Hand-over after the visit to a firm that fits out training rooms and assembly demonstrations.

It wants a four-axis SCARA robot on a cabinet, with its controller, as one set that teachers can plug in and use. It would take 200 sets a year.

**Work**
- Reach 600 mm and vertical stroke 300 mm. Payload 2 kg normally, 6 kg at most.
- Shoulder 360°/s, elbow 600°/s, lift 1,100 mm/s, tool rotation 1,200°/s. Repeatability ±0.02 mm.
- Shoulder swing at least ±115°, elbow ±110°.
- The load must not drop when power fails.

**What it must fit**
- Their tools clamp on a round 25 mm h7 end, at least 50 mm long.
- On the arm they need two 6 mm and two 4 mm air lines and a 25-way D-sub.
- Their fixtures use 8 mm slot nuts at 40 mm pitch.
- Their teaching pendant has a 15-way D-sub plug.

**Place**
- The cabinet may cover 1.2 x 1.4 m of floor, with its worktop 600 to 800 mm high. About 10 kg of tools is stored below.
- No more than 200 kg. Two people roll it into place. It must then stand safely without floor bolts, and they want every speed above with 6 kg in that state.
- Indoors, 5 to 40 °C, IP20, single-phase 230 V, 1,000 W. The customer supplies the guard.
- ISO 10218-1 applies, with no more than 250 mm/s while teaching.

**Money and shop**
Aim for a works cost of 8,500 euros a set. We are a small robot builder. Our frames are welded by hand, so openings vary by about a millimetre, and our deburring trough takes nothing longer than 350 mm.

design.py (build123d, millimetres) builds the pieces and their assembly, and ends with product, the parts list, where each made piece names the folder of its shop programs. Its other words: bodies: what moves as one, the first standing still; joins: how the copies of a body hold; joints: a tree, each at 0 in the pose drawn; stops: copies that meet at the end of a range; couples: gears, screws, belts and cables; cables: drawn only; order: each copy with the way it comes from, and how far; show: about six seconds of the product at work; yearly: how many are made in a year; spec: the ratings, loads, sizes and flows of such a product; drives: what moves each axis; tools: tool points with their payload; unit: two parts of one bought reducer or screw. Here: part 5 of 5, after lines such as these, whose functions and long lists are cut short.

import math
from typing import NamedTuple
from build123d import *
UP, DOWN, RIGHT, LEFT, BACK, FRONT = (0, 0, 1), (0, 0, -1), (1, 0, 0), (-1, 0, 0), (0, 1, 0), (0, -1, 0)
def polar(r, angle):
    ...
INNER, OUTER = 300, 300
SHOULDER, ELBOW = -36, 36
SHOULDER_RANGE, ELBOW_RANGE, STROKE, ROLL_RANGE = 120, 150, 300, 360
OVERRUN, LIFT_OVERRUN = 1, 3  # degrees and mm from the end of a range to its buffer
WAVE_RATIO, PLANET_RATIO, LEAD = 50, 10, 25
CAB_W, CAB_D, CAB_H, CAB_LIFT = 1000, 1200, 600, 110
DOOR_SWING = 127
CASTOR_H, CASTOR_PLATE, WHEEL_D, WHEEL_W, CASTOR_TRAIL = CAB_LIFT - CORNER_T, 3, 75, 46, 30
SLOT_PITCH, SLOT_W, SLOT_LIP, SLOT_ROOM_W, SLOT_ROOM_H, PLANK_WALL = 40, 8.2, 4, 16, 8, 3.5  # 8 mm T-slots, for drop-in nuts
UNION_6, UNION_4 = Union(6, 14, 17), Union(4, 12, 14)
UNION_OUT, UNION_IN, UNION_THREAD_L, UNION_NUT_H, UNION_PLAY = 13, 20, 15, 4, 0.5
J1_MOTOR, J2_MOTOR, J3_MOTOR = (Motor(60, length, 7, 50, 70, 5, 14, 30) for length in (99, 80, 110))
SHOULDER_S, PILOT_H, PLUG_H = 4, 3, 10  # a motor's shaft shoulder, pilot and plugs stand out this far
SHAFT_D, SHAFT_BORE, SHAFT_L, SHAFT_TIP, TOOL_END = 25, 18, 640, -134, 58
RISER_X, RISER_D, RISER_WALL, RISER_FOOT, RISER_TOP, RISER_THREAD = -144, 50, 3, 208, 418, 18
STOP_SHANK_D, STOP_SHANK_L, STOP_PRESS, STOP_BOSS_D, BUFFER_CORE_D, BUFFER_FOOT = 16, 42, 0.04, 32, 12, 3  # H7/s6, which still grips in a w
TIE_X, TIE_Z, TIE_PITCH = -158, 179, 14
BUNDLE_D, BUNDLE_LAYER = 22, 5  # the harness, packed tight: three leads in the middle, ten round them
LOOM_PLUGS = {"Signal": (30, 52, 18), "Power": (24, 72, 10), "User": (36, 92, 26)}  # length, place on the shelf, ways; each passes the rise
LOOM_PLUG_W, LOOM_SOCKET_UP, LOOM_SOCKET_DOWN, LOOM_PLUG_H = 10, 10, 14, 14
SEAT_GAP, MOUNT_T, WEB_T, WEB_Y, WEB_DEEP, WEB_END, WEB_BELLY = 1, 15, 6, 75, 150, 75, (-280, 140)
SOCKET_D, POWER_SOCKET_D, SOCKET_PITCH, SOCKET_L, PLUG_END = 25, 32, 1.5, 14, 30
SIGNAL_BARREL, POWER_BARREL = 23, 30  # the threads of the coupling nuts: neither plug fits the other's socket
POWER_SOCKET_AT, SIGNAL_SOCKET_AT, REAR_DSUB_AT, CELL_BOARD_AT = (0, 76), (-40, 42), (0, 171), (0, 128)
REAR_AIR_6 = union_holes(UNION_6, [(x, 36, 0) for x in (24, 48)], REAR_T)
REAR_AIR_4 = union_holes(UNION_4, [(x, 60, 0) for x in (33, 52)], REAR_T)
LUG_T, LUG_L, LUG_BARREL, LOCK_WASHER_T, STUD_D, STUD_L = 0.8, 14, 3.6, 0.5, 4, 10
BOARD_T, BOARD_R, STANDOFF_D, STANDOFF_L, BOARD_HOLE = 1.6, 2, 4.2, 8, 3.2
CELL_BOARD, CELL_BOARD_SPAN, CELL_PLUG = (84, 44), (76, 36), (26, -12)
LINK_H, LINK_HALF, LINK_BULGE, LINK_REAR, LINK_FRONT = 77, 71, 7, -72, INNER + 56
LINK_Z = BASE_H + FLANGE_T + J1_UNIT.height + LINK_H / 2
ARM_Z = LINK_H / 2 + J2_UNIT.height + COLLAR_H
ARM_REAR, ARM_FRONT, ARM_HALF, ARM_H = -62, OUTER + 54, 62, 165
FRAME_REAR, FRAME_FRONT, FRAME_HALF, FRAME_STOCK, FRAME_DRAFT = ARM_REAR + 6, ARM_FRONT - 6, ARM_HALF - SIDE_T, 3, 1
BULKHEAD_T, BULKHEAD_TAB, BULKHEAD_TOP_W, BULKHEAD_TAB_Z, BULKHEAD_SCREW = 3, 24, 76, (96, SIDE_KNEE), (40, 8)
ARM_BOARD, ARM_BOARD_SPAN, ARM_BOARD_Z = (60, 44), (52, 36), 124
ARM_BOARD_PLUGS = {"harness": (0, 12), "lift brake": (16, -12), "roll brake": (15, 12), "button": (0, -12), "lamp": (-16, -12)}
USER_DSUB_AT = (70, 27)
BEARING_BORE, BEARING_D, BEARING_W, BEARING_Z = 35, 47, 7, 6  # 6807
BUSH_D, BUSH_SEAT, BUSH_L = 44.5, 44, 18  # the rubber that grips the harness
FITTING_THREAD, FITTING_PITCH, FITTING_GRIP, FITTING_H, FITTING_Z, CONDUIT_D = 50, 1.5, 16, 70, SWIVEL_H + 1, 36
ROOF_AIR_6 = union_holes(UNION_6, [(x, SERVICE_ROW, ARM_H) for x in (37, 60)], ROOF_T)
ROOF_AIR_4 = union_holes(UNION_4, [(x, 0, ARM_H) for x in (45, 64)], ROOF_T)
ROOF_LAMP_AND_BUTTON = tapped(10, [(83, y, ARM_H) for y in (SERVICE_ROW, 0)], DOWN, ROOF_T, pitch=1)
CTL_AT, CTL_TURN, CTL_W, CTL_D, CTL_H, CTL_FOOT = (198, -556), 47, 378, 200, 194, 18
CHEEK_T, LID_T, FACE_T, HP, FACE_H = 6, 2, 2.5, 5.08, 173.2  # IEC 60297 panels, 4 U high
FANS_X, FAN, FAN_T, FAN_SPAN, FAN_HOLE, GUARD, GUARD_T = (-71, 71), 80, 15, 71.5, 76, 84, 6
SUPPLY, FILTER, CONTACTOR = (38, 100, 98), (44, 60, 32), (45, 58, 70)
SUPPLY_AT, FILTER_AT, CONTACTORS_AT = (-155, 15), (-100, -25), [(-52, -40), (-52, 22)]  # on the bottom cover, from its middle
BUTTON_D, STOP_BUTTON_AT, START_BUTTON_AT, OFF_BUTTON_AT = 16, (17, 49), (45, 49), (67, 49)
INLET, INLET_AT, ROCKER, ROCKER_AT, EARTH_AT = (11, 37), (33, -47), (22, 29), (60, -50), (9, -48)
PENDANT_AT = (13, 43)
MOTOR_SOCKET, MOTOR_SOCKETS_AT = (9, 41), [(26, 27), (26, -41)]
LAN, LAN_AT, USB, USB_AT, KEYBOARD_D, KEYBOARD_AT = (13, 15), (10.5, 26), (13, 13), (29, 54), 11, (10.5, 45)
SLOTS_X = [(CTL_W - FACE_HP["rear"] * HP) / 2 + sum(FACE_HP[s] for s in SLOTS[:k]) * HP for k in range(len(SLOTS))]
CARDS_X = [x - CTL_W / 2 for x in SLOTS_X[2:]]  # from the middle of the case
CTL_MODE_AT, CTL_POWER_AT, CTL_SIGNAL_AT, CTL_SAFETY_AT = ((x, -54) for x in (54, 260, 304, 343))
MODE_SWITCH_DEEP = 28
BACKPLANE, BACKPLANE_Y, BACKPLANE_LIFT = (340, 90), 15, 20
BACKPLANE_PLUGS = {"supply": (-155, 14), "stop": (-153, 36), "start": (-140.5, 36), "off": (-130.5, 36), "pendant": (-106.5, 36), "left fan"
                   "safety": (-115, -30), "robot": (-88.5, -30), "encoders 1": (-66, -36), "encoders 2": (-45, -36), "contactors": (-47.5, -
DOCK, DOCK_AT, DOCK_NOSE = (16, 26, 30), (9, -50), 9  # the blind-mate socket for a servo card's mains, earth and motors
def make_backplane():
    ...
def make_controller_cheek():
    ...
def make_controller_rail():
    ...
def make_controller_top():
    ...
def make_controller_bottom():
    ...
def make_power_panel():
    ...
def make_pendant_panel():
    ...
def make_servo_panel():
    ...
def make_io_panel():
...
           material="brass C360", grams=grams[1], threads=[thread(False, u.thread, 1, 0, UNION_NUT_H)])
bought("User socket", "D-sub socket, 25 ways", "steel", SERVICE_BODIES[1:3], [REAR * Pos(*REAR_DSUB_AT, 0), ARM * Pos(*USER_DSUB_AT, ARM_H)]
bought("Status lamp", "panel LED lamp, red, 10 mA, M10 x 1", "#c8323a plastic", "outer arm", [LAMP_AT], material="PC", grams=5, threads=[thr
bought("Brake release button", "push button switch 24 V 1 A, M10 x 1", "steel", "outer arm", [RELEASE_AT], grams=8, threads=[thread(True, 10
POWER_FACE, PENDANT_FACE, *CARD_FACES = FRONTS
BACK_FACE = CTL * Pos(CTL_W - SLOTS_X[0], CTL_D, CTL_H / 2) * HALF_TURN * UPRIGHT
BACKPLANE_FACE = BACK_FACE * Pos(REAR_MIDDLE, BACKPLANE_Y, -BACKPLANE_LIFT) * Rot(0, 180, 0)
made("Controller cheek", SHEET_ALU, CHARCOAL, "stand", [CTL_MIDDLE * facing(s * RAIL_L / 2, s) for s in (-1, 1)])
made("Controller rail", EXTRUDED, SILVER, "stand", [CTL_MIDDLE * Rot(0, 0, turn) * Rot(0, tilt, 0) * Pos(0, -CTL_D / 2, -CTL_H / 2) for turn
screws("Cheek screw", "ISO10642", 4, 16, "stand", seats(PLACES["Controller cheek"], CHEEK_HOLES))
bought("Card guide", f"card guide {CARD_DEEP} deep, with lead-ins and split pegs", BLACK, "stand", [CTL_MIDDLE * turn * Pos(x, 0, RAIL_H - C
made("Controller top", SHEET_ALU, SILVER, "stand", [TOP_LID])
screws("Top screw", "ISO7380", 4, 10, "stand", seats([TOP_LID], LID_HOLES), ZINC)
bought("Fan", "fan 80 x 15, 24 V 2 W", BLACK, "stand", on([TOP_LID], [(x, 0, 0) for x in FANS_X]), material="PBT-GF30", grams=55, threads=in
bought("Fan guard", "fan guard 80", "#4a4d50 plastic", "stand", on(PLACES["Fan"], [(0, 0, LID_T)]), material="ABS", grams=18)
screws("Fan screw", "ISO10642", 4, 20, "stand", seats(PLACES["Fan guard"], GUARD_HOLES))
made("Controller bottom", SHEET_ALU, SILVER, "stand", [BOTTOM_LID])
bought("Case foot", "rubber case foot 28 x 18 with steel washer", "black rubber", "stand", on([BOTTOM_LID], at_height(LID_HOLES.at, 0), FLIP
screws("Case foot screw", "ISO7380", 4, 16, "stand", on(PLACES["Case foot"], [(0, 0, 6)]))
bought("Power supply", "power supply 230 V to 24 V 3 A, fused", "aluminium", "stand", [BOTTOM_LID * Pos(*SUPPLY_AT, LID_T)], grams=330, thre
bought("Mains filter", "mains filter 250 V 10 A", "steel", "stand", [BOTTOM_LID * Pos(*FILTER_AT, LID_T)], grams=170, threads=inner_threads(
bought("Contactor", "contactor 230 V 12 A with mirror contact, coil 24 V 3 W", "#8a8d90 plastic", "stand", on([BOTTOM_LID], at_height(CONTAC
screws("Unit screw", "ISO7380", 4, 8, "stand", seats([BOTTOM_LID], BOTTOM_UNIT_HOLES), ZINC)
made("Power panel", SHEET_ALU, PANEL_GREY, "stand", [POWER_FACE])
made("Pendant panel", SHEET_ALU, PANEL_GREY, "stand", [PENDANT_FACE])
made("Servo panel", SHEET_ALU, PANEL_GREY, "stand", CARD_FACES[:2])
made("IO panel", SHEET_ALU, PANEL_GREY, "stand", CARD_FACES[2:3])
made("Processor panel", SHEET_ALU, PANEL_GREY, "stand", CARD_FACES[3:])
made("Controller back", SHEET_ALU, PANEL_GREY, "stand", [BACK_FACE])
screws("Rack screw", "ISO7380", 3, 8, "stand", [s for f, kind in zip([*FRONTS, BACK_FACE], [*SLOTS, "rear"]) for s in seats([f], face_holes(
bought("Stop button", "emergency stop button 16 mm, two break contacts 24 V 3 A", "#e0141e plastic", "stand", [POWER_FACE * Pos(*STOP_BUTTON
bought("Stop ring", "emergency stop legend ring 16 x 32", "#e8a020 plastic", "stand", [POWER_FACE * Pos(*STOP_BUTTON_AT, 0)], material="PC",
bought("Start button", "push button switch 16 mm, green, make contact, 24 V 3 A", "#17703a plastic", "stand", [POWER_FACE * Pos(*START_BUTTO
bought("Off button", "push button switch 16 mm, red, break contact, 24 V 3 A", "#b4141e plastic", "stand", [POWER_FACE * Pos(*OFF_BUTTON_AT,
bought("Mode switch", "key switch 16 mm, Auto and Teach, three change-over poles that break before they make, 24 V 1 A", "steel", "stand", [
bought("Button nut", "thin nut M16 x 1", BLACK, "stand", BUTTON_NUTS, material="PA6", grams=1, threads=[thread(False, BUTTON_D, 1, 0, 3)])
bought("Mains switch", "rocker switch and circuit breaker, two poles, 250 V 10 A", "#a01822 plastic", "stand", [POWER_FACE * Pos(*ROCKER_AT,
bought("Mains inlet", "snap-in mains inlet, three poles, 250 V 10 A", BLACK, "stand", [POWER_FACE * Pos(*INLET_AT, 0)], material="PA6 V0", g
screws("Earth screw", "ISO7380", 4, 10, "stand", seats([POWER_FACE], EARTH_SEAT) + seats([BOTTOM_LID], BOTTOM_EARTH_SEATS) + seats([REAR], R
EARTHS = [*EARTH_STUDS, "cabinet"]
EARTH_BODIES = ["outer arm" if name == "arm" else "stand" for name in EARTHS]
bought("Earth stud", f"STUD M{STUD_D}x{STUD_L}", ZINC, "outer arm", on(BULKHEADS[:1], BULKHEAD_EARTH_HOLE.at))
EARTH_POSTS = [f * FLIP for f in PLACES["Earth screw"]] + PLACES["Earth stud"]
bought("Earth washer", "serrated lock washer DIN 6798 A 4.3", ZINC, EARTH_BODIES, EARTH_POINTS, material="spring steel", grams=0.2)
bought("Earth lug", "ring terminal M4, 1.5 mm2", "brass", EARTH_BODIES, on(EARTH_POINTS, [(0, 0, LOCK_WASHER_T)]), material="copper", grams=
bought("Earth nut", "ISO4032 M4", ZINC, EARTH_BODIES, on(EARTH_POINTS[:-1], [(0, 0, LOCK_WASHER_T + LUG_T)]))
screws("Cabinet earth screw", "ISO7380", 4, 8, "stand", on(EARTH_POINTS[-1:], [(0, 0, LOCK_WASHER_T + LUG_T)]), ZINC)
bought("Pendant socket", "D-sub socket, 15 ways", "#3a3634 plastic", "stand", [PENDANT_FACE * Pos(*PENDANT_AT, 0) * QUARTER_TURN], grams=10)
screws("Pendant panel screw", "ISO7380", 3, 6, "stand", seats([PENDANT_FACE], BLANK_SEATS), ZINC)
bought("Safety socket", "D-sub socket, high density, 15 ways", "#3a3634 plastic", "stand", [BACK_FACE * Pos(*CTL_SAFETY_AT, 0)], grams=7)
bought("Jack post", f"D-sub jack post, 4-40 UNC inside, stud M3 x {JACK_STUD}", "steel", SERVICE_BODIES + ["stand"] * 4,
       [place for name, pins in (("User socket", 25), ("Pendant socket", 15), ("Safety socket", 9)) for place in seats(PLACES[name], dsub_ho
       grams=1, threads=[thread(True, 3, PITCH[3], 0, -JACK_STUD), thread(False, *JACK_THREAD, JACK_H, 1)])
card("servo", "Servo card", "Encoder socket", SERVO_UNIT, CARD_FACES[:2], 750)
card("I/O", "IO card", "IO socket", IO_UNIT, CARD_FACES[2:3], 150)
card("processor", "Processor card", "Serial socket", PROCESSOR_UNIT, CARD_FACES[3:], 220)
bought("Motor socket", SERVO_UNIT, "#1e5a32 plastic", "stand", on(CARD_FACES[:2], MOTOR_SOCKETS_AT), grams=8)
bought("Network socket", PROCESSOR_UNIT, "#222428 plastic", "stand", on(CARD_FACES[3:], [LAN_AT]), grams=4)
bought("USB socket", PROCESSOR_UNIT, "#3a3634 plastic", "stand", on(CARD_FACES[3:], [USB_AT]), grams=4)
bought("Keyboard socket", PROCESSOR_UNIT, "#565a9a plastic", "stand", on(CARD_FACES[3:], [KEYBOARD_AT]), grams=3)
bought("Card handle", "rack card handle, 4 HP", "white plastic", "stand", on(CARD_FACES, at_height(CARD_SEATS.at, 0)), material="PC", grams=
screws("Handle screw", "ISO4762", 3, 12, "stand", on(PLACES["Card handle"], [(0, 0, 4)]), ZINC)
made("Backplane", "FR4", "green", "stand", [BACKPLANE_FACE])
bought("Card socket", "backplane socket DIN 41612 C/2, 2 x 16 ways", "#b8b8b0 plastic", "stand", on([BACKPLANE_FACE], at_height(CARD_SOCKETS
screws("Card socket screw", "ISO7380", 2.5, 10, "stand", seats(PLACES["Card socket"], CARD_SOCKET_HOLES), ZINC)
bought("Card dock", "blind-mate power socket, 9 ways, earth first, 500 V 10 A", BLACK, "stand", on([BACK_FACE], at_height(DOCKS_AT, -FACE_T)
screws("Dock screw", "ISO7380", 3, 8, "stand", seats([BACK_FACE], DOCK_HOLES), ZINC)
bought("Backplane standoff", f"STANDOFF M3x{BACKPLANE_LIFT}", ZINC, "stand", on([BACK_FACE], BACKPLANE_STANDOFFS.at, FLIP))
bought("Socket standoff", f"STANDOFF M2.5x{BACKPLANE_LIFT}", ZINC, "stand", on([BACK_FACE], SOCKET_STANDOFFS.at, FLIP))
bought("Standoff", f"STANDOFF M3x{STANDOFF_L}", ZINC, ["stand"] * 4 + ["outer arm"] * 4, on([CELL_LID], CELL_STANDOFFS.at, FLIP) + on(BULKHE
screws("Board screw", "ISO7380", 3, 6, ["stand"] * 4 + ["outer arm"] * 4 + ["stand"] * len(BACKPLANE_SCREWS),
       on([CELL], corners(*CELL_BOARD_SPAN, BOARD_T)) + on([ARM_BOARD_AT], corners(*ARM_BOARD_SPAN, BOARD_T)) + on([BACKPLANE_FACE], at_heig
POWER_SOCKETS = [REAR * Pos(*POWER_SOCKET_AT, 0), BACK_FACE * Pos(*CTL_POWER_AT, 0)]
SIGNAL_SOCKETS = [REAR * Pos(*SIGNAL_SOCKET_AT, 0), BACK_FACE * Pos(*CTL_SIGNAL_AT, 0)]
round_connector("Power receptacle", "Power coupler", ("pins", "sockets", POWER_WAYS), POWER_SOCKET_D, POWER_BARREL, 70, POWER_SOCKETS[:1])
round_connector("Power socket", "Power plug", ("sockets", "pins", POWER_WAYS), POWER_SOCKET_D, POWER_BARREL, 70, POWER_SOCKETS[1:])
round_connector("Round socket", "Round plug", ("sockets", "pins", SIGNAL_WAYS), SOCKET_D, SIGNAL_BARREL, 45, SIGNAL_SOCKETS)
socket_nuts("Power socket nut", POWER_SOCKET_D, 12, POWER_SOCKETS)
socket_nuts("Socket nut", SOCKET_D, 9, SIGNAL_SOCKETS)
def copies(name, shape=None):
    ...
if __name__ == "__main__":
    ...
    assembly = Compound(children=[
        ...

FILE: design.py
        *copies("Air fitting 4", make_air_fitting(UNION_4)),  # Air fitting 4
        *copies("Air nut 4", make_nut(UNION_4.thread, UNION_4.flats, UNION_NUT_H)),  # Air nut 4
        *copies("User socket", make_panel_dsub(25)),  # User socket
        *copies("Status lamp", make_panel_button(10, 14, 12)),  # Status lamp
        *copies("Brake release button", make_panel_button(10, 13, 7)),  # Brake release button
        *copies("Controller cheek", make_controller_cheek()),  # Controller cheek
        *copies("Controller rail", make_controller_rail()),  # Controller rail
        *copies("Cheek screw"),  # Cheek screw
        *copies("Card guide", make_card_guide()),  # Card guide
        *copies("Controller top", make_controller_top()),  # Controller top
        *copies("Top screw"),  # Top screw
        *copies("Fan", make_fan()),  # Fan
        *copies("Fan guard", make_fan_guard()),  # Fan guard
        *copies("Fan screw"),  # Fan screw
        *copies("Controller bottom", make_controller_bottom()),  # Controller bottom
        *copies("Case foot", make_case_foot()),  # Case foot
        *copies("Case foot screw"),  # Case foot screw
        *copies("Power supply", make_boxed_unit(SUPPLY)),  # Power supply
        *copies("Mains filter", make_boxed_unit(FILTER)),  # Mains filter
        *copies("Contactor", make_boxed_unit(CONTACTOR)),  # Contactor
        *copies("Unit screw"),  # Unit screw
        *copies("Power panel", make_power_panel()),  # Power panel
        *copies("Pendant panel", make_pendant_panel()),  # Pendant panel
        *copies("Servo panel", make_servo_panel()),  # Servo panel
        *copies("IO panel", make_io_panel()),  # IO panel
        *copies("Processor panel", make_processor_panel()),  # Processor panel
        *copies("Controller back", make_controller_back()),  # Controller back
        *copies("Rack screw"),  # Rack screw
        *copies("Stop button", make_stop_button()),  # Stop button
        *copies("Stop ring", make_ring(BUTTON_D + 0.2, 32, 1)),  # Stop ring
        *copies("Start button", make_panel_button(BUTTON_D, 18, 8)),  # Start button
        *copies("Off button", make_panel_button(BUTTON_D, 18, 8)),  # Off button
        *copies("Mode switch", make_key_switch()),  # Mode switch
        *copies("Button nut", make_nut(BUTTON_D, 19, 3)),  # Button nut
        *copies("Mains switch", make_snap_in(ROCKER, True)),  # Mains switch
        *copies("Mains inlet", make_snap_in(INLET, False)),  # Mains inlet
        *copies("Earth screw"),  # Earth screw
        *copies("Earth stud", make_earth_stud()),  # Earth stud
        *copies("Earth washer", make_ring(4.3, 8, LOCK_WASHER_T)),  # Earth washer
        *copies("Earth lug", make_earth_lug()),  # Earth lug
        *copies("Earth nut", make_nut(4, 7, 3.2)),  # Earth nut
        *copies("Cabinet earth screw"),  # Cabinet earth screw
        *copies("Pendant socket", make_panel_dsub(15)),  # Pendant socket
        *copies("Pendant panel screw"),  # Pendant panel screw
        *copies("Safety socket", make_panel_dsub(9, dense=True)),  # Safety socket
        *copies("Jack post", make_jack_post()),  # Jack post
        *copies("Servo card", make_card("servo")),  # Servo card
        *copies("Encoder socket", make_card_dsub(15)),  # Encoder socket
        *copies("IO card", make_card("I/O")),  # IO card
        *copies("IO socket", make_card_dsub(25)),  # IO socket
        *copies("Processor card", make_card("processor")),  # Processor card
        *copies("Serial socket", make_card_dsub(9)),  # Serial socket
        *copies("Motor socket", make_card_port(MOTOR_SOCKET, 4, 5)),  # Motor socket
        *copies("Network socket", make_card_port(LAN, 1)),  # Network socket
        *copies("USB socket", make_card_port(USB, 1, 2)),  # USB socket
        *copies("Keyboard socket", make_keyboard_port()),  # Keyboard socket
        *copies("Card handle", make_handle()),  # Card handle
        *copies("Handle screw"),  # Handle screw
        *copies("Backplane", make_backplane()),  # Backplane
        *copies("Card socket", make_card_socket()),  # Card socket
        *copies("Card socket screw"),  # Card socket screw
        *copies("Card dock", make_card_dock()),  # Card dock
        *copies("Dock screw"),  # Dock screw
        *copies("Backplane standoff", make_ring(3, STANDOFF_D, BACKPLANE_LIFT)),  # Backplane standoff
        *copies("Socket standoff", make_ring(2.5, STANDOFF_D, BACKPLANE_LIFT)),  # Socket standoff
        *copies("Standoff", make_ring(3, STANDOFF_D, STANDOFF_L)),  # Standoff
        *copies("Board screw"),  # Board screw
        *copies("Power receptacle", make_round_socket(POWER_SOCKET_D, POWER_BARREL, pins=True)),  # Power receptacle
        *copies("Power coupler", make_round_plug(POWER_BARREL, pins=False)),  # Power coupler
        *copies("Power socket", make_round_socket(POWER_SOCKET_D, POWER_BARREL)),  # Power socket
        *copies("Power plug", make_round_plug(POWER_BARREL)),  # Power plug
        *copies("Round socket", make_round_socket(SOCKET_D, SIGNAL_BARREL)),  # Round socket
        *copies("Round plug", make_round_plug(SIGNAL_BARREL)),  # Round plug
        *copies("Power socket nut", make_nut(POWER_SOCKET_D, 36, 4)),  # Power socket nut
        *copies("Socket nut", make_nut(SOCKET_D, 29, 4)),  # Socket nut
    ])


# ================================================================ cables
def point(frame, p=(0, 0, 0)):
    return [round(v, 3) for v in (frame * Pos(*p)).position]


def heading(frame, way=UP):
    return [round(v, 5) for v in ((frame * Pos(*way)).position - frame.position).normalized()]


def cable(d, finish, *stations):
    """Through stations (body, frame, point) or (body, frame, point, direction)."""
    at = [Vector(point(s[1], s[2])) for s in stations]
    ways = [heading(s[1], s[3]) if len(s) > 3 else heading(WORLD, tuple((at[k + 1] - at[k]).normalized() + (at[k] - at[k - 1]).normalized())) for k, s in enumerate(stations)]
    return {"d": d, "finish": finish, "through": [[s[0], list(p), w] for s, p, w in zip(stations, at, ways)]}


def along(body, frame, *stations):
    """Stations on one body: (x, y, z), or (x, y, z, direction)."""
    return [(body, frame, s[:3], *s[3:]) for s in stations]


TO_ELBOW = ARM.position - RISER.position
ARCH = RISER * Rot(0, 0, math.degrees(math.atan2(TO_ELBOW.Y, TO_ELBOW.X)))
SPAN = math.hypot(TO_ELBOW.X, TO_ELBOW.Y)
ARM_TOP = LINK_Z + ARM_Z + ARM_H
ARCH_POINTS = [("stand", 0, RISER_TOP - FITTING_GRIP + 46, 90), ("stand", 22, 582, 73), ("inner link", 130, 730, 35), ("inner link", 255, 767, 0), ("inner link", 383, 719, -44), ("swivel", SPAN, ARM_TOP + FITTING_Z + 46, -90)]


def arch(points, offset=(0, 0)):
    """Stations along the conduit, each with its slope; offset lies in the conduit's section."""
    stations = []
    for body, s, z, slope in points:
        (dx, dz), (ox, oz) = polar(1, slope), polar(offset[0], slope - 90)
        stations.append((body, ARCH, (s + ox, offset[1], z + oz), (dx, 0, dz)))
    return stations


def harness(d, finish, angle, source, *in_arm, middle=False):
    """From its stations in the base up the riser, through the conduit and the swivel, into the outer arm. It twists between the tie and the clamped bush."""
    offset = polar((BUNDLE_D - d) / 2 - BUNDLE_LAYER * middle, angle)
    rise = [("stand", 0, TIE_Z - 12, 90), ("stand", 0, RISER_FOOT + 20, 90)]
    fall = [("outer arm", *ARCH_POINTS[-1][1:]), ("outer arm", SPAN, ARM_TOP - BUSH_L - 1, -90)]
    return cable(d, finish, *source, *arch([*rise, *ARCH_POINTS[:-1], *fall], offset), *along("outer arm", ARM, *in_arm))


def from_plug(kind, x):
    return [("stand", LOOM_AT[kind], (x, 0, LOOM_SOCKET_UP + LOOM_PLUG_H), UP)]


def from_union(holes, k):
    """An air hose leaves its push-in union in a loop, past the end of the shelf."""
    x, z, _ = holes.at[k]
    return [("stand", REAR, (x, z, -UNION_IN), DOWN), *along("stand", BASE, (-130, -x / 2 - 26, z / 2 + 30), (-108, -x / 2 - 22, 90), (-130, -20, 132))]


def to_union(holes, k):
    return *holes.at[k][:2], ARM_H - UNION_IN, UP


def pigtail(d, finish, source, kind, *loop):
    """From a socket of the connector plate to the shelf, with slack to lay the plate down."""
    return cable(d, finish, ("stand", REAR, source, DOWN), *along("stand", BASE, *loop), ("stand", LOOM_AT[kind], (0, 0, -LOOM_SOCKET_DOWN), UP))


def to_shoulder(d, finish, source, plug, *loop):
    return cable(d, finish, ("stand", REAR, source, DOWN), *along("stand", BASE, *loop), ("stand", J1_FACE, (J1_MOTOR.side / 2 + PLUG_H, 0, motor_plugs(J1_MOTOR)[plug][2]), LEFT))


def under_table(d, plugs, grommet, far_grommet, *over):
    middle = (grommet.position + far_grommet.position) / 2
    return cable(d, "black rubber", ("stand", plugs[0], (0, 0, PLUG_END), UP), *along("stand", BASE, *over), *along("stand", grommet, (0, 0, 4, DOWN), (0, 0, -110, DOWN)),
                 ("stand", Pos(middle), (0, 0, 4 * d - 2 * WEB_DEEP)), *along("stand", far_grommet, (0, 0, -110, UP), (0, 0, 20, UP)), ("stand", plugs[1], (0, 0, PLUG_END), DOWN))


def wire(d, finish, *stations):
    return cable(d, finish, *along("stand", CTL, *stations))


def socket_pin(at, x, y):
    return at[0] + x, at[1] + y, -SOCKET_L


def behind_panel(at, depth, y=0):
    return SLOTS_X[0] + at[0], depth, CTL_H / 2 + at[1] + y


def terminal(size, at, x, y):
    return CTL_W / 2 + at[0] + x, CTL_D / 2 + at[1] + y, LID_T + size[2]

def lug(name, way=LEFT):
    k = EARTHS.index(name)
    return EARTH_BODIES[k], PLACES["Earth lug"][k], (LUG_L, 0, LUG_BARREL / 2), way


def earth_wire(name, *stations):
    return cable(2.5, EARTH, *stations, lug(name))


def pair(body, frame, apart, *stations):
    """A red and a black wire side by side."""
    return [cable(1.5, colour, *along(body, frame, *[(*(Vector(s[:3]) + Vector(apart) * side), *s[3:]) for s in stations])) for colour, side in (("#c02020 rubber", 1), ("black rubber", -1))]


def on_arm_board(plug):
    y, z = ARM_BOARD_PLUGS[plug]
    return FRAME_REAR + STANDOFF_L - BULKHEAD_T + BOARD_T, y, ARM_BOARD_Z + z


def on_backplane(plug):
    x, z = BACKPLANE_PLUGS[plug]
    return CTL_W / 2 + x, CARD_END, CTL_H / 2 + BACKPLANE_Y + z, BACK


def on_dock(k, side, z):
    """A terminal on the left or the right side of a servo card's dock."""
    return SLOTS_X[2 + k] + DOCK_AT[0] + side * DOCK[0] / 2, CTL_D - 12, CTL_H / 2 + DOCK_AT[1] + z, RIGHT


def behind_back(at, x, z, depth=SOCKET_L, way=FRONT):
    return CTL_W - SLOTS_X[0] - at[0] + x, CTL_D - depth, CTL_H / 2 + at[1] + z, way


POWER, FEEDBACK, SIGNAL, AIR, EARTH, LIVE, NEUTRAL = "#e07818 rubber", "#5a3c82 rubber", "#808488 rubber", "#3c8ce0 plastic", "#9acd32 rubber", "#7a4a2a rubber", "#2858c8 rubber"

# Rails
#   230 V, 10 A: inlet, two-pole switch and breaker, filter; from there to the 24 V supply and, through two contactors in series, to the docks of both servo cards.
#   24 V, 3 A: supply to the backplane, which feeds the cards, both fans, the stop relays, the contactors' coils, the brakes and the lamp.
#   3.6 V, 0.2 mA: lithium cell on the cell board, to all four encoders through the signal socket.
#   Earth: from the inlet to the bottom cover; from there to the power panel and both docks, and through the power cable to the base, the cabinet and the outer arm.
# Loads
#   Shoulder motor, 7.2 A peak, and elbow motor, 4.5 A peak: servo card 1. Lift motor, 4.5 A peak, and roll motor, 3.3 A peak: servo card 2.
#   They are reached from the docks by the power cable and one orange lead each; their encoders from the backplane by the signal cable and one violet lead each.
#   Links on each servo card lead its outputs to the front or to the rear; here they go to the rear, and the front sockets are dead.
#   Without power the cards short the windings, which brakes shoulder and elbow.
#   Lift brake, 24 V 0.3 A, and roll brake, 0.25 A: switched by servo card 2 behind both stop relays, or by the release button, through the arm board. Status lamp, 10 mA: arm board.
#   Stop chain, two channels: stop button, outside stop, the pendant's stop, and then the mode switch: at Auto the guard door alone, at Teach the pendant's enabling switch alone.
#   Each channel holds one force-guided relay, which holds one contactor. The switch's third pole and a contact on the door go to the processor, which keeps to 250 mm/s unless it reads Auto and a shut door.
#   The safety socket takes the outside stop, the guard door and the reset button outside the guard; a plug that bridges the pendant's stop stands in for a pendant that is not there.
#   Reset: at Auto the outside button, or the Start button if a link in the safety plug says that the controller stands outside the guard; at Teach each fresh squeeze of the enabling switch.
#   It sets both relays once, and only if they and both contactors have dropped. Off button, the processor's watchdog and servo card 1's watch on the tipping limit: let them fall.
#   Fans, 2 x 0.09 A: backplane.
CABLES = [
    cable(CONDUIT_D, "#101012 rubber", *arch(ARCH_POINTS)),
    under_table(POWER_CABLE_D, POWER_SOCKETS, *POWER_GROMMETS),
    under_table(SIGNAL_CABLE_D, SIGNAL_SOCKETS, GROMMETS[0], GROMMETS[2], (-300, SLOT_PITCH, 42, LEFT)),
    to_shoulder(6, POWER, socket_pin(POWER_SOCKET_AT, 6, -7), 1, (-146, -14, 48), (-104, -22, 44), (-78, -14, 80), (-68, -3, 118)),
    to_shoulder(5, FEEDBACK, socket_pin(SIGNAL_SOCKET_AT, -4, -6), 0, (-136, 54, 30), (-90, 44, 44), (-70, 14, 92)),
    pigtail(7, POWER, socket_pin(POWER_SOCKET_AT, 0, -2), "Power", (-152, -12, 54), (-118, -46, 22), (-78, -28, 12), (-86, 4, 14), (-119, 8, 32)),
    pigtail(6, FEEDBACK, socket_pin(SIGNAL_SOCKET_AT, 3, 0), "Signal", (-140, 52, 20), (-92, 60, 12), (-72, 38, 14), (-96, 26, 18), (-122, 28, 40)),
    pigtail(6, SIGNAL, (*REAR_DSUB_AT, -10), "User", (-164, 22, 156), (-163, 40, 104), (-160, 24, 44), (-142, 4, 20), (-127, -10, 38)),
    cable(3, SIGNAL, ("stand", CELL, (*CELL_PLUG, BOARD_T), UP), *along("stand", BASE, (-164, 36, 124), (-146, 54, 146), (-128, 62, 124), (-156, 64, 100), (-162, 58, 66)), ("stand", REAR, socket_pin(SIGNAL_SOCKET_AT, -7, 4), UP)),
    earth_wire("base", ("stand", REAR, socket_pin(POWER_SOCKET_AT, -7, 4), DOWN), *along("stand", REAR, (-22, 86, -32), (-38, 101, -16))),
    earth_wire("cabinet", lug("to cabinet", RIGHT), *along("stand", BASE, (-176, 54, 102), (-164, 50, 82), (-154, 41, 40)), *along("stand", GROMMETS[1], (0, 0, 8, DOWN), (0, 0, -40, DOWN), (-70, -16, -100))),
    harness(6, POWER, 160, from_plug("Power", -8), (34, -6, 108), (62, -12, 86, DOWN), (40, 0, 63, LEFT)),
    harness(5, FEEDBACK, 303, from_plug("Signal", -11), (8, -2, 114), (35, 0, 92, DOWN)),
    harness(6, POWER, 24, from_plug("Power", -1), (26, 30, 114), (80, 38, 126), (130, 31, 133, RIGHT), (160, 27, 108, DOWN), (164, 28, 72, DOWN), (170, 7, 41, FRONT), middle=True),
    harness(5, FEEDBACK, 200, from_plug("Signal", -4), (30, -36, 112), (80, -42, 122), (130, -31, 133, RIGHT), (160, -27, 108, DOWN), (164, -27, 50, DOWN), (170, -7, 19, BACK)),
    harness(6, POWER, 342, from_plug("Power", 6), (22, 14, 112), (62, 11, 119), (99.4, 0, 125, RIGHT)),
    harness(5, FEEDBACK, 49, from_plug("Signal", 3), (30, 28, 121), (76, 42, 134), (100, 28, 144), (104, 7, 147, FRONT)),
    harness(4, SIGNAL, 18, from_plug("Signal", 10), (-16, 3, 128), (*on_arm_board("harness"), LEFT)),
    harness(8, SIGNAL, 104, from_plug("User", -8), (37, 17, 116), (*USER_DSUB_AT, ARM_H - 10, UP)),
    harness(6, AIR, 264, from_union(REAR_AIR_6, 0), (17, -18, 122), to_union(ROOF_AIR_6, 0)),
    harness(6, AIR, 204, from_union(REAR_AIR_6, 1), (31, -16, 115), to_union(ROOF_AIR_6, 1), middle=True),
    harness(4, AIR, 296, from_union(REAR_AIR_4, 0), (21, -1, 122), to_union(ROOF_AIR_4, 0), middle=True),
    harness(4, AIR, 230, from_union(REAR_AIR_4, 1), (33, -5, 117), to_union(ROOF_AIR_4, 1)),
    harness(2.5, EARTH, 72, from_plug("Power", 10.5), (-24, -16, 122), (*point(ARM.inverse() * lug("arm")[1], lug("arm")[2]), DOWN)),
    cable(3.5, SIGNAL, *along("outer arm", ARM, (*on_arm_board("lift brake"), RIGHT), (10, 42, 106), (76, 45, 126), (130, 38, 142), (157, 18, 130), (160, 8, 104), (170, 0, 70, DOWN))),
    cable(3.5, SIGNAL, *along("outer arm", ARM, (*on_arm_board("roll brake"), RIGHT), (-10, 32, 132), (50, 32, 130), (88, 22, 130), (102, 20, 116), (104, 7, 103, FRONT))),
    *pair("outer arm", ARM, (0, 1.25, 0), (*on_arm_board("button"), RIGHT), (0, -8, 104), (64, -6, 110), (*ROOF_LAMP_AND_BUTTON.at[1][:2], ARM_H - 22, UP)),
    *pair("outer arm", ARM, (0, 1.25, 0), (*on_arm_board("lamp"), RIGHT), (0, -26, 104), (64, -28, 110), (*ROOF_LAMP_AND_BUTTON.at[0][:2], ARM_H - 22, UP)),
    *[wire(2.5, colour, (*behind_panel(INLET_AT, 24, y), BACK), (52, 42, 49 + y), (*behind_panel(ROCKER_AT, 24, y), FRONT)) for colour, y in ((LIVE, 11), (NEUTRAL, 0))],
    earth_wire("inlet", *along("stand", CTL, (*behind_panel(INLET_AT, 24, -11), BACK), (50, 38, 28), (65, 43, 14))),
    earth_wire("panel", lug("to panel", RIGHT), *along("stand", CTL, (15, 32, 16), (15, 34, 56), (15, 20, 78))),
    cable(2.5, EARTH, lug("to robot", RIGHT), *along("stand", CTL, (100, 134, 14), (104, 162, 38), behind_back(CTL_POWER_AT, -8, 0, way=BACK))),
    cable(2.5, EARTH, lug("to dock 1", RIGHT), *along("stand", CTL, (102, 149, 8), (120, 163, 14), (140, 172, 25), on_dock(0, -1, -9))),
    cable(2.5, EARTH, lug("to dock 2", RIGHT), *along("stand", CTL, (106, 162, 7), (138, 171, 21), (160, 191, 21), (186, 194, 21), (210, 189, 30), on_dock(1, -1, -9))),

    wire(5, SIGNAL, (*behind_panel(ROCKER_AT, 24, -9), BACK), (76, 44, 58), (*terminal(FILTER, FILTER_AT, -8, -16), DOWN)),
    wire(5, SIGNAL, (*terminal(FILTER, FILTER_AT, -8, 16), UP), (72, 88, 106), (52, 84, 126), (*terminal(SUPPLY, SUPPLY_AT, 0, -34), DOWN)),
    wire(5, SIGNAL, (*terminal(FILTER, FILTER_AT, 8, 0), UP), (100, 70, 80), (116, 56, 96), (*terminal(CONTACTOR, CONTACTORS_AT[0], -6, -16), DOWN)),
    wire(5, SIGNAL, (*terminal(CONTACTOR, CONTACTORS_AT[0], 8, 12), UP), (145, 91, 91), (*terminal(CONTACTOR, CONTACTORS_AT[1], 8, -12), DOWN)),
    wire(5, SIGNAL, (*terminal(CONTACTOR, CONTACTORS_AT[1], 10, 8), UP), (150, 146, 89), (152, 162, 70, DOWN), (154, 174, 54), on_dock(0, -1, 7)),
    wire(5, SIGNAL, on_dock(0, 1, 7), on_dock(1, -1, 7)),
    wire(4, SIGNAL, (*terminal(SUPPLY, SUPPLY_AT, 0, 34), UP), on_backplane("supply")),
    wire(3, SIGNAL, (*terminal(CONTACTOR, CONTACTORS_AT[0], -6, 16), UP), (134, 110, 98), (142, 155, 94), on_backplane("contactors")),
    wire(3, SIGNAL, (*terminal(CONTACTOR, CONTACTORS_AT[1], -6, 16), UP), (137, 153, 88), on_backplane("contactors")),
    wire(4, SIGNAL, behind_back(CTL_SIGNAL_AT, 6, 0), (88, 158, 64), on_backplane("robot")),
    wire(5, SIGNAL, behind_back(CTL_SAFETY_AT, 0, 0, 10), (44, 174, 46), (68, 159, 60), on_backplane("safety")),
    wire(4, SIGNAL, behind_back(CTL_MODE_AT, 0, 0, MODE_SWITCH_DEEP), (318, 150, 66), on_backplane("mode")),
    *[w for spread in (1.25, 3.75) for w in pair("stand", CTL, (spread, 0, 0), (*behind_panel(STOP_BUTTON_AT, 29), BACK), (30, 100, 142), on_backplane("stop"))],
    *pair("stand", CTL, (1.25, 0, 0), (*behind_panel(START_BUTTON_AT, 22), BACK), (50, 100, 142), on_backplane("start")),
    *pair("stand", CTL, (1.25, 0, 0), (*behind_panel(OFF_BUTTON_AT, 22), BACK), (66, 100, 142), on_backplane("off")),
    wire(6, SIGNAL, (SLOTS_X[1] + PENDANT_AT[0], 10, CTL_H / 2 + PENDANT_AT[1], BACK), (94, 100, 138), on_backplane("pendant")),
    *[w for x, name in zip(FANS_X, ("left fan", "right fan")) for w in pair("stand", CTL, (1, 0, 0), (CTL_W / 2 + x, (CTL_D + FAN) / 2, 184, BACK), (CTL_W / 2 + x, 158, 166), on_backplane(name))],
    wire(6, POWER, behind_back(CTL_POWER_AT, 0, 5), (128, 164, 47), (150, 178, 46), on_dock(0, -1, -1)),
    wire(6, POWER, behind_back(CTL_POWER_AT, 0, -5), (128, 163, 33), (152, 183, 27), (180, 190, 26, RIGHT), (205, 182, 34), on_dock(1, -1, -1)),
    wire(6, FEEDBACK, behind_back(CTL_SIGNAL_AT, -2, 5), (82, 154, 56), (110, 156, 74), on_backplane("encoders 1")),
    wire(6, FEEDBACK, behind_back(CTL_SIGNAL_AT, -2, -5), (80, 146, 48), (108, 146, 80), (135, 157, 80), on_backplane("encoders 2")),
]


# ================================================================ order of assembly
def put(names, frame=WORLD, way=UP, travel=40):
    return {"put": names, "from": heading(frame, way), "travel": travel}


def first(*names):
    return {"put": list(names)}


def group(name, *steps):
    return {"group": name, "steps": list(steps)}


def driven_in(names, travel=None):
    """Screws and the like go in along their own axes; those that point the same way share a step."""
    steps = {}
    for copy in names:
        name, _, number = copy.rpartition("-")
        way = heading(PLACES[name][int(number) - 1])
        steps.setdefault(tuple(round(v, 3) + 0 for v in way), {"put": [], "from": way, "travel": travel or SCREWS.get(name, (0, 0, 14))[2] + 2})["put"].append(copy)
    return list(steps.values())


def from_inside(name, count, inward, out):
    """The rows of screws in the lower and the upper fold of each panel are reached through the open cabinet."""
    rows = [every(name)[k:k + count] for k in range(0, len(PLACES[name]), count)]
    return [{"put": row, "path": [[30 * v for v in heading(PLACES[name][k * count])], list(inward[k // 2]), list(out)]} for k, row in enumerate(rows)]


def keyed_motor(name, key, face):
    return group(f"{name} motor", first(f"{name} motor-1", f"{name} rotor-1"), put([key], face, RIGHT, 10))


def wave_drive(name, k, face):
    """Seal, motor, sleeve and wave generator go onto the flange or the arm frame."""
    return [put([f"Lip seal-{k}"], face, UP, 50), keyed_motor(name, f"Key-{k}", face), put([f"@{name} motor"], face, DOWN, 50), *driven_in(every(f"{name} motor screw")),
            put([f"Seal sleeve-{k}"], face), put([f"{name} wave generator-1"], face), put([f"Hub washer-{k}"], face), *driven_in([f"Hub screw-{k}"])]


def reducer(name):
    frame = PLACES[f"{name} flexspline"][0]
    return [group(f"{name} unit", first(*every(f"{name} flexspline", f"{name} outer race", f"{name} circular spline")), put(every(f"{name} link O-ring"), frame, DOWN, 10), put(every(f"{name} spline O-ring"), frame, UP, 10)),
            put([f"@{name} unit"], frame), *driven_in(every(f"{name} ring screw"))]


def buffer(k):
    return [*driven_in([f"Buffer core-{k}"], STOP_SHANK_L + 5), *driven_in([f"Buffer-{k}"], 34)]


def earths(name, *studs):
    return some(name, *[EARTHS.index(stud) + 1 for stud in studs])


def earth_studs(*studs):
    posts = [put(["Earth stud-1"], EARTH_POSTS[-1], DOWN, 14)] if "arm" in studs else driven_in(earths("Earth screw", *studs))
    return [*posts, *[step for name in ("Earth washer", "Earth lug", "Earth nut") for step in driven_in(earths(name, *studs), 9)]]


def services(face, *numbers):
    """The air unions with their nuts, and the user socket's jack posts."""
    return [put(some("Air fitting 6", *numbers) + some("Air fitting 4", *numbers), face), put(some("Air nut 6", *numbers) + some("Air nut 4", *numbers), face, DOWN), *driven_in(some("Jack post", *numbers))]


def sockets(face, k, power):
    return [put([power, f"Round socket-{k}"], face), put([f"Power socket nut-{k}", f"Socket nut-{k}"], face, DOWN)]


def module(k, panel, *parts):
    face = CARD_FACES[k]
    return [group(f"module {k + 1}", first(*parts), put([panel], face), put(some("Card handle", 2 * k + 1, 2 * k + 2), face), *driven_in(some("Handle screw", 2 * k + 1, 2 * k + 2))), put([f"@module {k + 1}"], face, UP, 190)]


def through_window(names, first_move):
    return {"put": names, "path": [list(first_move), [-120, 0, 0]]}


# The endless belts are looped over their pulleys with the motor plates slid in, and the plates drawn back to tension them: "wound"
# The harness is made up on the bench with roof, swivel and conduit; its three small plugs drop down the riser. It, the grease and the threadlocker on the robot's screws have no steps
ORDER = [
    first(*every("Corner plate")), put(every("Ballast bar")), put(every("Post")), put(some("End rail", 1, 3), travel=620), put(["Side rail-1", "Door rail-1"], travel=620), put(["Floor-1"], travel=620),
    put(some("End rail", 2, 4), travel=60), put(["Side rail-2", "Door rail-2"], travel=60), group("mount", first("Mount plate-1"), put(every("Mount web"), way=DOWN)), put(["@mount"], travel=160),
    put(every("Bearer"), travel=80), put(every("Post cap")),
    *[put([f"Castor fork-{k}", f"Castor wheel-{k}"], way=DOWN) for k in range(1, 5)], *driven_in(every("Castor screw"), CASTOR_H),
    *[step for k in range(1, 5) for step in (group(f"foot {k}", first(f"Foot pad-{k}", f"Foot stem-{k}"), put([f"Foot nut-{k}"], travel=50)), put([f"@foot {k}"], way=DOWN))],
    *driven_in(earths("Earth washer", "cabinet")), *driven_in(earths("Earth lug", "cabinet")), *driven_in(["Cabinet earth screw-1"]), *driven_in(every("Well nut")), *[put(every("Rivet nut")[4 * k:4 * k + 4], rail, UP, 12) for k, rail in enumerate(PLACES["Door rail"])],
    *driven_in(every("Louvred panel", "Side panel"), 40), *from_inside("Panel screw", 3, [(0, 80, 0), (0, -80, 0), (80, 0, 0)], (CAB_W, 0, 0)),
    *driven_in(every("Door catch", "Door washer")), *driven_in(every("Catch screw")),
    *[step for k, door in enumerate(DOORS, 1) for step in (group(f"door {k}", first(f"Door-{k}"), put(some("Door strike", 2 * k - 1, 2 * k), door, DOWN)), put([f"@door {k}"], door))],
    *from_inside("Door pivot", 2, [(-50, 0, 0)], (0, 0, CAB_H)), *driven_in(every("Door pull"), 20),
    put(every("Table plank", "Controller plank", "Near seat plank", "Robot plank", "Far seat plank")), *driven_in(every("Plank screw"), 24),
    *driven_in(every("Power grommet", "Grommet"), 20), put(every("Seat bush", "Base dowel")),

    group("shoulder drive", first("Shoulder flange-1"), *wave_drive("Shoulder", 1, J1_FACE)),
    group("link", first("Inner link-1"), *reducer("Shoulder"), put(["@shoulder drive"], way=DOWN, travel=50), *driven_in(every("Shoulder spline screw")), *buffer(1),
          *reducer("Elbow"), group("collar", first("Elbow collar-1"), put(["Collar dowel-1"])), put(["@collar"]), *driven_in(every("Elbow spline screw"), 34), *driven_in(some("Stop pin", 3, 4), STOP_SHANK_L + 5),
          *driven_in(every("Grease plug"), 80), *driven_in(["Blanking plug-1"]),
          put(["Link cover-1"]), *driven_in(every("Link cover screw")), *driven_in(every("Link cap")), *driven_in(every("Link cap screw"), 30)),
    group("riser", first("Riser-1"), put(["Riser plate-1"], way=DOWN)),
    group("robot", first("Base-1"), put(["Flange dowel-1"]), *driven_in(some("Stop pin", 1, 2), STOP_SHANK_L + 5), put(["@riser"]), *driven_in(every("Riser screw")),
          {"put": ["Tie bracket-1"], "path": [[0, 12, 0], [0, 0, -230]]}, *driven_in(every("Tie screw")), put(["@link"], travel=330), *driven_in(every("Shoulder flange screw"))),
    put(["@robot"]), *driven_in(every("Base bolt")),

    group("lift drive", first("Lift motor plate-1"), keyed_motor("Lift", "Key-3", J3_AT), put(["@Lift motor"], way=DOWN), *driven_in(every("Lift motor screw")), put(["Lift pulley-1"]), *driven_in(some("Set screw", 1, 2), 12)),
    group("roll drive", first(*every("Gearbox", "Gearbox output", "Gearbox input")), put(every("Roll motor", "Roll rotor")), *driven_in(every("Roll motor screw")), put(["Roll motor plate-1"], way=DOWN),
          *driven_in(every("Gearbox screw")), put(["Gearbox key-1"], GEARBOX, RIGHT, 10), put(["Roll pulley-1"], way=DOWN), *driven_in(some("Set screw", 3, 4), 12)),
    group("arm", first("Arm frame-1"), *buffer(2), put(["Collar O-ring-1"], way=DOWN, travel=10), *wave_drive("Elbow", 2, J2_FACE), put(every("Spline nut", "Spline nut housing"), way=DOWN, travel=60), *driven_in(every("Spline nut screw")),
          put(["Spline pulley-1"], way=DOWN), *driven_in(every("Spline pulley screw"), 24), put(every("Shaft", "Screw nut", "Screw nut housing"), travel=260), *driven_in(every("Screw nut screw")),
          put(["Screw pulley-1"], travel=380), *driven_in(every("Screw pulley screw"), 28), put(["@lift drive"], travel=130), {"put": ["Lift belt-1"], "in_place": "wound"},
          *driven_in(every("Lift plate washer")), *driven_in(every("Lift plate screw")), put(["@roll drive"], way=DOWN, travel=170), {"put": ["Roll belt-1"], "in_place": "wound"},
          *driven_in(every("Roll plate washer")), *driven_in(every("Roll plate screw")), *driven_in(every("Belly spacer")), put(["Belly cover-1"], way=DOWN, travel=140), *driven_in(every("Belly screw")),
          put(["Stop rubber-1"], way=DOWN, travel=110), put(["Stop collar-1"], way=DOWN, travel=100), put(["Shaft circlip-1"], way=DOWN, travel=70), *driven_in(some("Stop collar screw", 1, 2), 22)),
    put(["@arm"], travel=60), *driven_in(every("Elbow collar screw")),
    group("rear bulkhead", first("Bulkhead-1"), put(some("Standoff", 5, 6, 7, 8), BULKHEADS[0], DOWN), *earth_studs("arm"), put(["Arm board-1"], ARM_BOARD_AT), *driven_in(some("Board screw", 5, 6, 7, 8))),
    put(["@rear bulkhead"], ARM, LEFT), put(["Bulkhead-2"], ARM, RIGHT), *driven_in(every("Bulkhead screw")),
    group("swivel", first("Swivel housing-1"), put(every("Swivel outer ring", "Swivel inner ring")), put(["Housing circlip-1"]), put(["Swivel spindle-1"]), put(["Spindle circlip-1"], way=DOWN), put(["Harness bush-1"], way=DOWN)),
    group("roof", first("Arm roof-1"), put(["@swivel"]), *driven_in(every("Swivel screw")), put(["Harness clip-1"], way=DOWN), *driven_in(every("User socket")[1:] + every("Status lamp", "Brake release button"), 26),
          *services(ARM, 3, 4), put(["Conduit fitting-2"])),

    put(["@roof"], travel=370), *driven_in(every("Roof screw")),
    # The arm is wired while its sides are off: the lift motor's plugs through the frame's hand holes, the rest under the roof.
    put(["Right arm side-1"], ARM, FRONT), put(["Left arm side-1"], ARM, BACK), *driven_in(every("Arm side screw")), *driven_in(every("Arm cap")), *driven_in(every("Arm cap screw"), 20), put(["Conduit fitting-1"]),
    put(["Stop rubber-2"], travel=60), put(["Stop collar-2"]), put(["Shaft circlip-2"]), *driven_in(some("Stop collar screw", 3, 4), 22),
    {"put": ["Harness tie-1"], "in_place": "tied"},
    group("shelf", first("Plug shelf-1"), *driven_in([f"{kind} loom socket-1" for kind in LOOM_PLUGS], 20)), through_window(["@shelf"], (0, -25, 0)), *driven_in(every("Shelf screw")),
    through_window([f"{kind} loom plug-1" for kind in LOOM_PLUGS], [14 * v for v in heading(SHELF, BACK)]),
    group("connector plate", first("Connector plate-1"), *earth_studs("base", "to cabinet"), *sockets(REAR, 1, "Power receptacle-1"), put(["User socket-1"], REAR), *services(REAR, 1, 2)),
    put(["@connector plate"], REAR), *driven_in(every("Connector plate screw")),
    group("cell", first("Cell cover-1"), put(some("Standoff", 1, 2, 3, 4), REAR), put(["Cell board-1"], CELL), *driven_in(some("Board screw", 1, 2, 3, 4))), put(["@cell"], REAR), *driven_in(every("Cell cover screw")),

    group("bottom", first("Controller bottom-1"), *earth_studs("inlet", "to panel", "to robot", "to dock 1", "to dock 2"), put(every("Power supply", "Mains filter", "Contactor")), *driven_in(every("Unit screw"))),
    group("backplane", first("Backplane-1"), put(every("Card socket"), BACKPLANE_FACE)),
    group("back", first("Controller back-1"), put(every("Backplane standoff", "Socket standoff"), BACK_FACE), *sockets(BACK_FACE, 2, "Power socket-1"), put(every("Safety socket", "Mode switch"), BACK_FACE),
          put([*every("Card dock"), "Button nut-4"], BACK_FACE, DOWN), *driven_in(some("Jack post", 7, 8) + every("Dock screw")), put(["@backplane"], BACKPLANE_FACE), *driven_in([*every("Board screw")[8:], *every("Card socket screw")])),
    group("power panel", first("Power panel-1"), put(["Stop ring-1"], POWER_FACE), put(every("Stop button", "Start button", "Off button", "Mains switch", "Mains inlet"), POWER_FACE),
          put(some("Button nut", 1, 2, 3), POWER_FACE, DOWN), *earth_studs("panel")),
    group("pendant panel", first("Pendant panel-1"), put(["Pendant socket-1"], PENDANT_FACE), *driven_in(some("Jack post", 5, 6) + every("Pendant panel screw"))),
    group("top", first("Controller top-1"), put(every("Fan"), way=DOWN), put(every("Fan guard")), *driven_in(every("Fan screw"))),
    group("controller", first("Controller cheek-1"), put(every("Controller rail"), CTL, RIGHT), put(["Controller cheek-2"], CTL, RIGHT), *driven_in(every("Cheek screw")),
          *[{"put": every("Card guide")[k:k + len(CARDS_X)], "path": [[0, 0, rise], [200 * v for v in heading(CTL, FRONT)]]} for k, rise in ((0, 8), (len(CARDS_X), -8))],
          put(["@bottom"], way=DOWN, travel=110), *driven_in(every("Case foot")), *driven_in(every("Case foot screw"), 30), put(["@back"], BACK_FACE), put(["@power panel"], POWER_FACE), put(["@pendant panel"], PENDANT_FACE),
          *[step for k in (0, 1) for step in module(k, f"Servo panel-{k + 1}", f"Servo card-{k + 1}", *some("Encoder socket", 2 * k + 1, 2 * k + 2), *some("Motor socket", 2 * k + 1, 2 * k + 2))],
          *module(2, "IO panel-1", *every("IO card", "IO socket")), *module(3, "Processor panel-1", *every("Processor card", "Serial socket", "Network socket", "USB socket", "Keyboard socket")),
          *driven_in(every("Rack screw")), put(["@top"]), *driven_in(every("Top screw"))),
    put(["@controller"], CTL, FRONT, 260), *driven_in(every("Power coupler", "Power plug", "Round plug")),
]

# MIG fillet and flare welds hold the cabinet's frame, the robot's mount, the floor, the doors' strikes and the riser's plate.
RAIL_POSTS = {"End rail": ((1, 2), (1, 2), (3, 4), (3, 4)), "Side rail": ((1, 4), (1, 4)), "Door rail": ((2, 3), (2, 3))}
JOINS = [
    *[[f"{name}-{k}", f"Post-{k}", "weld"] for name in ("Corner plate", "Post cap") for k in range(1, 5)],
    *[[f"Ballast bar-{bar}", f"Corner plate-{k}", "weld"] for bar, plates in ((1, (1, 4)), (2, (2, 3))) for k in plates],
    *[[rail, f"Post-{k}", "weld"] for name, posts in RAIL_POSTS.items() for rail, pair in zip(every(name), posts) for k in pair],
    *[["Floor-1", rail, "weld"] for rail in ("End rail-1", "End rail-3", "Side rail-1", "Door rail-1")],
    *[[bearer, rail, "weld"] for bearer in every("Bearer") for rail in some("End rail", 2, 4)],
    *[[web, other, "weld"] for web in every("Mount web") for other in (*every("Bearer", "Mount plate"), "Side rail-2", "Door rail-2")],
    ["Riser-1", "Riser plate-1", "weld"],
    *[[pin, seat, "press"] for pin, seat in zip(every("Base dowel", "Flange dowel", "Collar dowel"), ("Mount plate-1", "Mount plate-1", "Base-1", "Elbow collar-1"))],
    *[[pin, seat, "press"] for pin, seat in zip(every("Stop pin", "Buffer core"), ["Base-1"] * 2 + ["Inner link-1"] * 3 + ["Arm frame-1"])],
    *[[f"{a}-{k}", f"{b}-{k}", how] for a, b, how in (("Door pull", "Door", "snap"), ("Buffer", "Buffer core", "press")) for k in (1, 2)],
    *[[strike, f"Door-{k // 2 + 1}", "weld"] for k, strike in enumerate(every("Door strike"))],
    *[[nut, every("End rail", "Side rail")[k // 3], "press"] for k, nut in enumerate(every("Well nut"))],
    *[[nut, f"Door rail-{k // 4 + 1}", "press"] for k, nut in enumerate(every("Rivet nut"))],
    *[[grommet, f"{plank} plank-1", "snap"] for grommet, plank in zip(every("Power grommet", "Grommet"), ("Robot", "Controller", "Robot", "Robot", "Controller"))],
    *[[f"{kind} loom socket-1", other, "snap"] for kind in LOOM_PLUGS for other in ("Plug shelf-1", f"{kind} loom plug-1")],
    ["Blanking plug-1", "Inner link-1", "snap"],
    ["Harness tie-1", "Tie bracket-1", "tie"], ["Harness bush-1", "Swivel housing-1", "press"], *[["Harness clip-1", gripped, "clamp"] for gripped in every("Swivel housing", "Harness bush")],
    ["Earth stud-1", "Bulkhead-1", "press"],
    ["Lip seal-1", "Shoulder flange-1", "press"], ["Lip seal-2", "Arm frame-1", "press"],
    *[[f"{name}-{k}", "Shaft-1", how] for name, how in (("Stop collar", "clamp"), ("Stop rubber", "press")) for k in (1, 2)],
    *[[f"Standoff-{k + 1}", sheet, "press"] for k, sheet in enumerate(["Cell cover-1"] * 4 + ["Bulkhead-1"] * 4)],
    *[[standoff, "Controller back-1", "press"] for standoff in every("Backplane standoff", "Socket standoff")],
    *[[guide, f"Controller rail-{k // len(CARDS_X) + rear}", "press"] for k, guide in enumerate(every("Card guide")) for rear in (1, 3)],
    *[[socket, "Backplane-1", "solder"] for socket in every("Card socket")],
    *[[part, "Power panel-1", "snap"] for part in every("Mains switch", "Mains inlet")],
    *[[foot, plank, "rests"] for foot, plank in zip(every("Case foot"), ("Table plank-1", "Table plank-1", "Controller plank-1", "Near seat plank-1"))],
]


def hinge(name, parent, frame, swing=None, moves=None, axis=UP):
    return {"name": name, "type": "hinge", "on": parent, "moves": moves or name, "at": point(frame), "axis": list(axis), **({"range": list(swing)} if swing else {})}


product = {
    "name": "Four-axis SCARA robot, 600 mm reach, on a cabinet",
    "yearly": 200,
    "pieces": PIECES,
    "bodies": BODIES,
    "joins": JOINS,
    # Each axis is mastered against its stop (the lift at the top, the roll by the shaft's flat); the encoder's count within one motor turn then gives the exact zero.
    # The controller brakes shoulder and elbow ahead of their ranges' ends; the stops are for mastering, teaching and what is left of a runaway.
    "joints": [
        # Folded toward the riser, the arm would meet its fitting: from 45 degrees of shoulder to its end, the controller narrows the elbow's range on that side evenly from 150 to 122.
        hinge("shoulder", "stand", BASE * Pos(0, 0, LINK_Z - LINK_H / 2 - 13), (-SHOULDER_RANGE - SHOULDER, SHOULDER_RANGE - SHOULDER), "inner link"),
        hinge("elbow", "inner link", LINK * Pos(INNER, 0, LINK_H / 2 + 13), (-ELBOW_RANGE - ELBOW, ELBOW_RANGE - ELBOW), "outer arm"),
        hinge("roll", "outer arm", QUILL, (-ROLL_RANGE, ROLL_RANGE), "spline nut"),
        # The table lies 257 under the bare shaft's end, and the controller's lower limit is set above it. Once tool and work are known, the upper collar is slid down
        # and clamped where it stops the tool 15 short of them, which is more than its rubber gives; the clamp holds 2.7 kN.
        {"name": "lift", "type": "slide", "on": "spline nut", "moves": "quill", "at": point(QUILL), "axis": list(UP), "range": [-STROKE - LIFT_OVERRUN, LIFT_OVERRUN]},
        hinge("shoulder rotor", "stand", J1_FACE), hinge("elbow rotor", "outer arm", J2_FACE), hinge("screw nut", "outer arm", SCREW_NUT), hinge("lift rotor", "outer arm", J3_AT),
        hinge("roll pulley", "outer arm", GEARBOX), hinge("roll rotor", "outer arm", J4_FACE),
        hinge("swivel", "outer arm", SWIVEL * Pos(0, 0, BEARING_Z)),
        *[hinge(name, "stand", PLACES["Door washer"][k], (0, DOOR_SWING), axis=(DOWN, UP)[k]) for k, name in enumerate(DOOR_BODIES)],
    ],
    "stops": [
        {"joint": "lift", "at": LIFT_OVERRUN, "between": ["Stop rubber-1", "Spline pulley-1"]},
        {"joint": "lift", "at": -STROKE - LIFT_OVERRUN, "between": ["Stop rubber-2", "Screw pulley-1"]},
        # The catches' magnets also hold the doors shut.
        *[{"joint": name, "at": 0, "between": [f"Door strike-{2 * k + 1}", f"Door catch-{k + 1}"]} for k, name in enumerate(DOOR_BODIES)],
    ],
    "couples": [
        {"follows": "shoulder rotor", "drive": "shoulder", "ratio": -WAVE_RATIO, "between": ["Shoulder wave generator-1", "Shoulder flexspline-1"], "unit": True},
        {"follows": "elbow rotor", "drive": "elbow", "ratio": WAVE_RATIO, "between": ["Elbow wave generator-1", "Elbow flexspline-1"], "unit": True},
        {"follows": "screw nut", "drive": "lift", "ratio": -360 / LEAD, "between": ["Screw nut-1", "Shaft-1"], "unit": True},
        {"follows": "lift rotor", "drive": "screw nut", "between": ["Lift pulley-1", "Screw pulley-1"], "belt": "Lift belt-1"},
        {"follows": "roll pulley", "drive": "roll", "between": ["Roll pulley-1", "Spline pulley-1"], "belt": "Roll belt-1"},
        {"follows": "roll rotor", "drive": "roll pulley", "ratio": PLANET_RATIO, "between": ["Gearbox input-1", "Gearbox output-1"], "unit": True},
    ],
    # Standing free with the arm stretched out, the cabinet tips at 909 N m. The controller plans each move to stay under 600, and servo card 1 watches that. With 6 kg, shoulder or elbow alone may then run at full speed,
    # and together their shares of it add up to one (520 N m). The limit is lifted only for a cabinet that is bolted to the floor by its corner plates.
    # Motor torque times ratio, at 75% through a strain wave unit and about 90% through belt, screw and planets; peaks are three times that.
    "drives": [
        {"joint": "shoulder", "by": ["Shoulder motor-1", "Shoulder rotor-1"], "rated": 47.5, "peak": 143, "speed": 360},
        {"joint": "elbow", "by": ["Elbow motor-1", "Elbow rotor-1"], "rated": 24, "peak": 72, "speed": 600},
        {"joint": "lift", "by": ["Lift motor-1", "Lift rotor-1"], "rated": 145, "peak": 430, "speed": 1100, "brake": True, "with": "roll"},
        {"joint": "roll", "by": ["Roll motor-1", "Roll rotor-1"], "rated": 4.2, "peak": 12, "speed": 1200, "brake": True},
    ],
    "tools": [{"on": "Shaft-1", "at": point(QUILL, (0, 0, SHAFT_TIP)), "payload_kg": 6}],
    "cables": CABLES,
    "order": ORDER,
    "show": [
        {"move": {"shoulder": 56, "elbow": 24, "swivel": -24, "roll": -80}, "seconds": 0.9},
        {"move": {"lift": -235}, "seconds": 0.6},
        {"move": {"lift": -10}, "seconds": 0.6},
        {"move": {"shoulder": -54, "elbow": -96, "swivel": 96, "roll": 300}, "seconds": 1.5},
        {"move": {"lift": -235}, "seconds": 0.6},
        {"move": {"lift": 0}, "seconds": 0.6},
        {"move": {"shoulder": 0, "elbow": 0, "swivel": 0, "roll": 0}, "seconds": 1.2},
    ],
    "spec": {"grams": 191000, "volts": 230, "watts": 1000, "ip": 20},
}
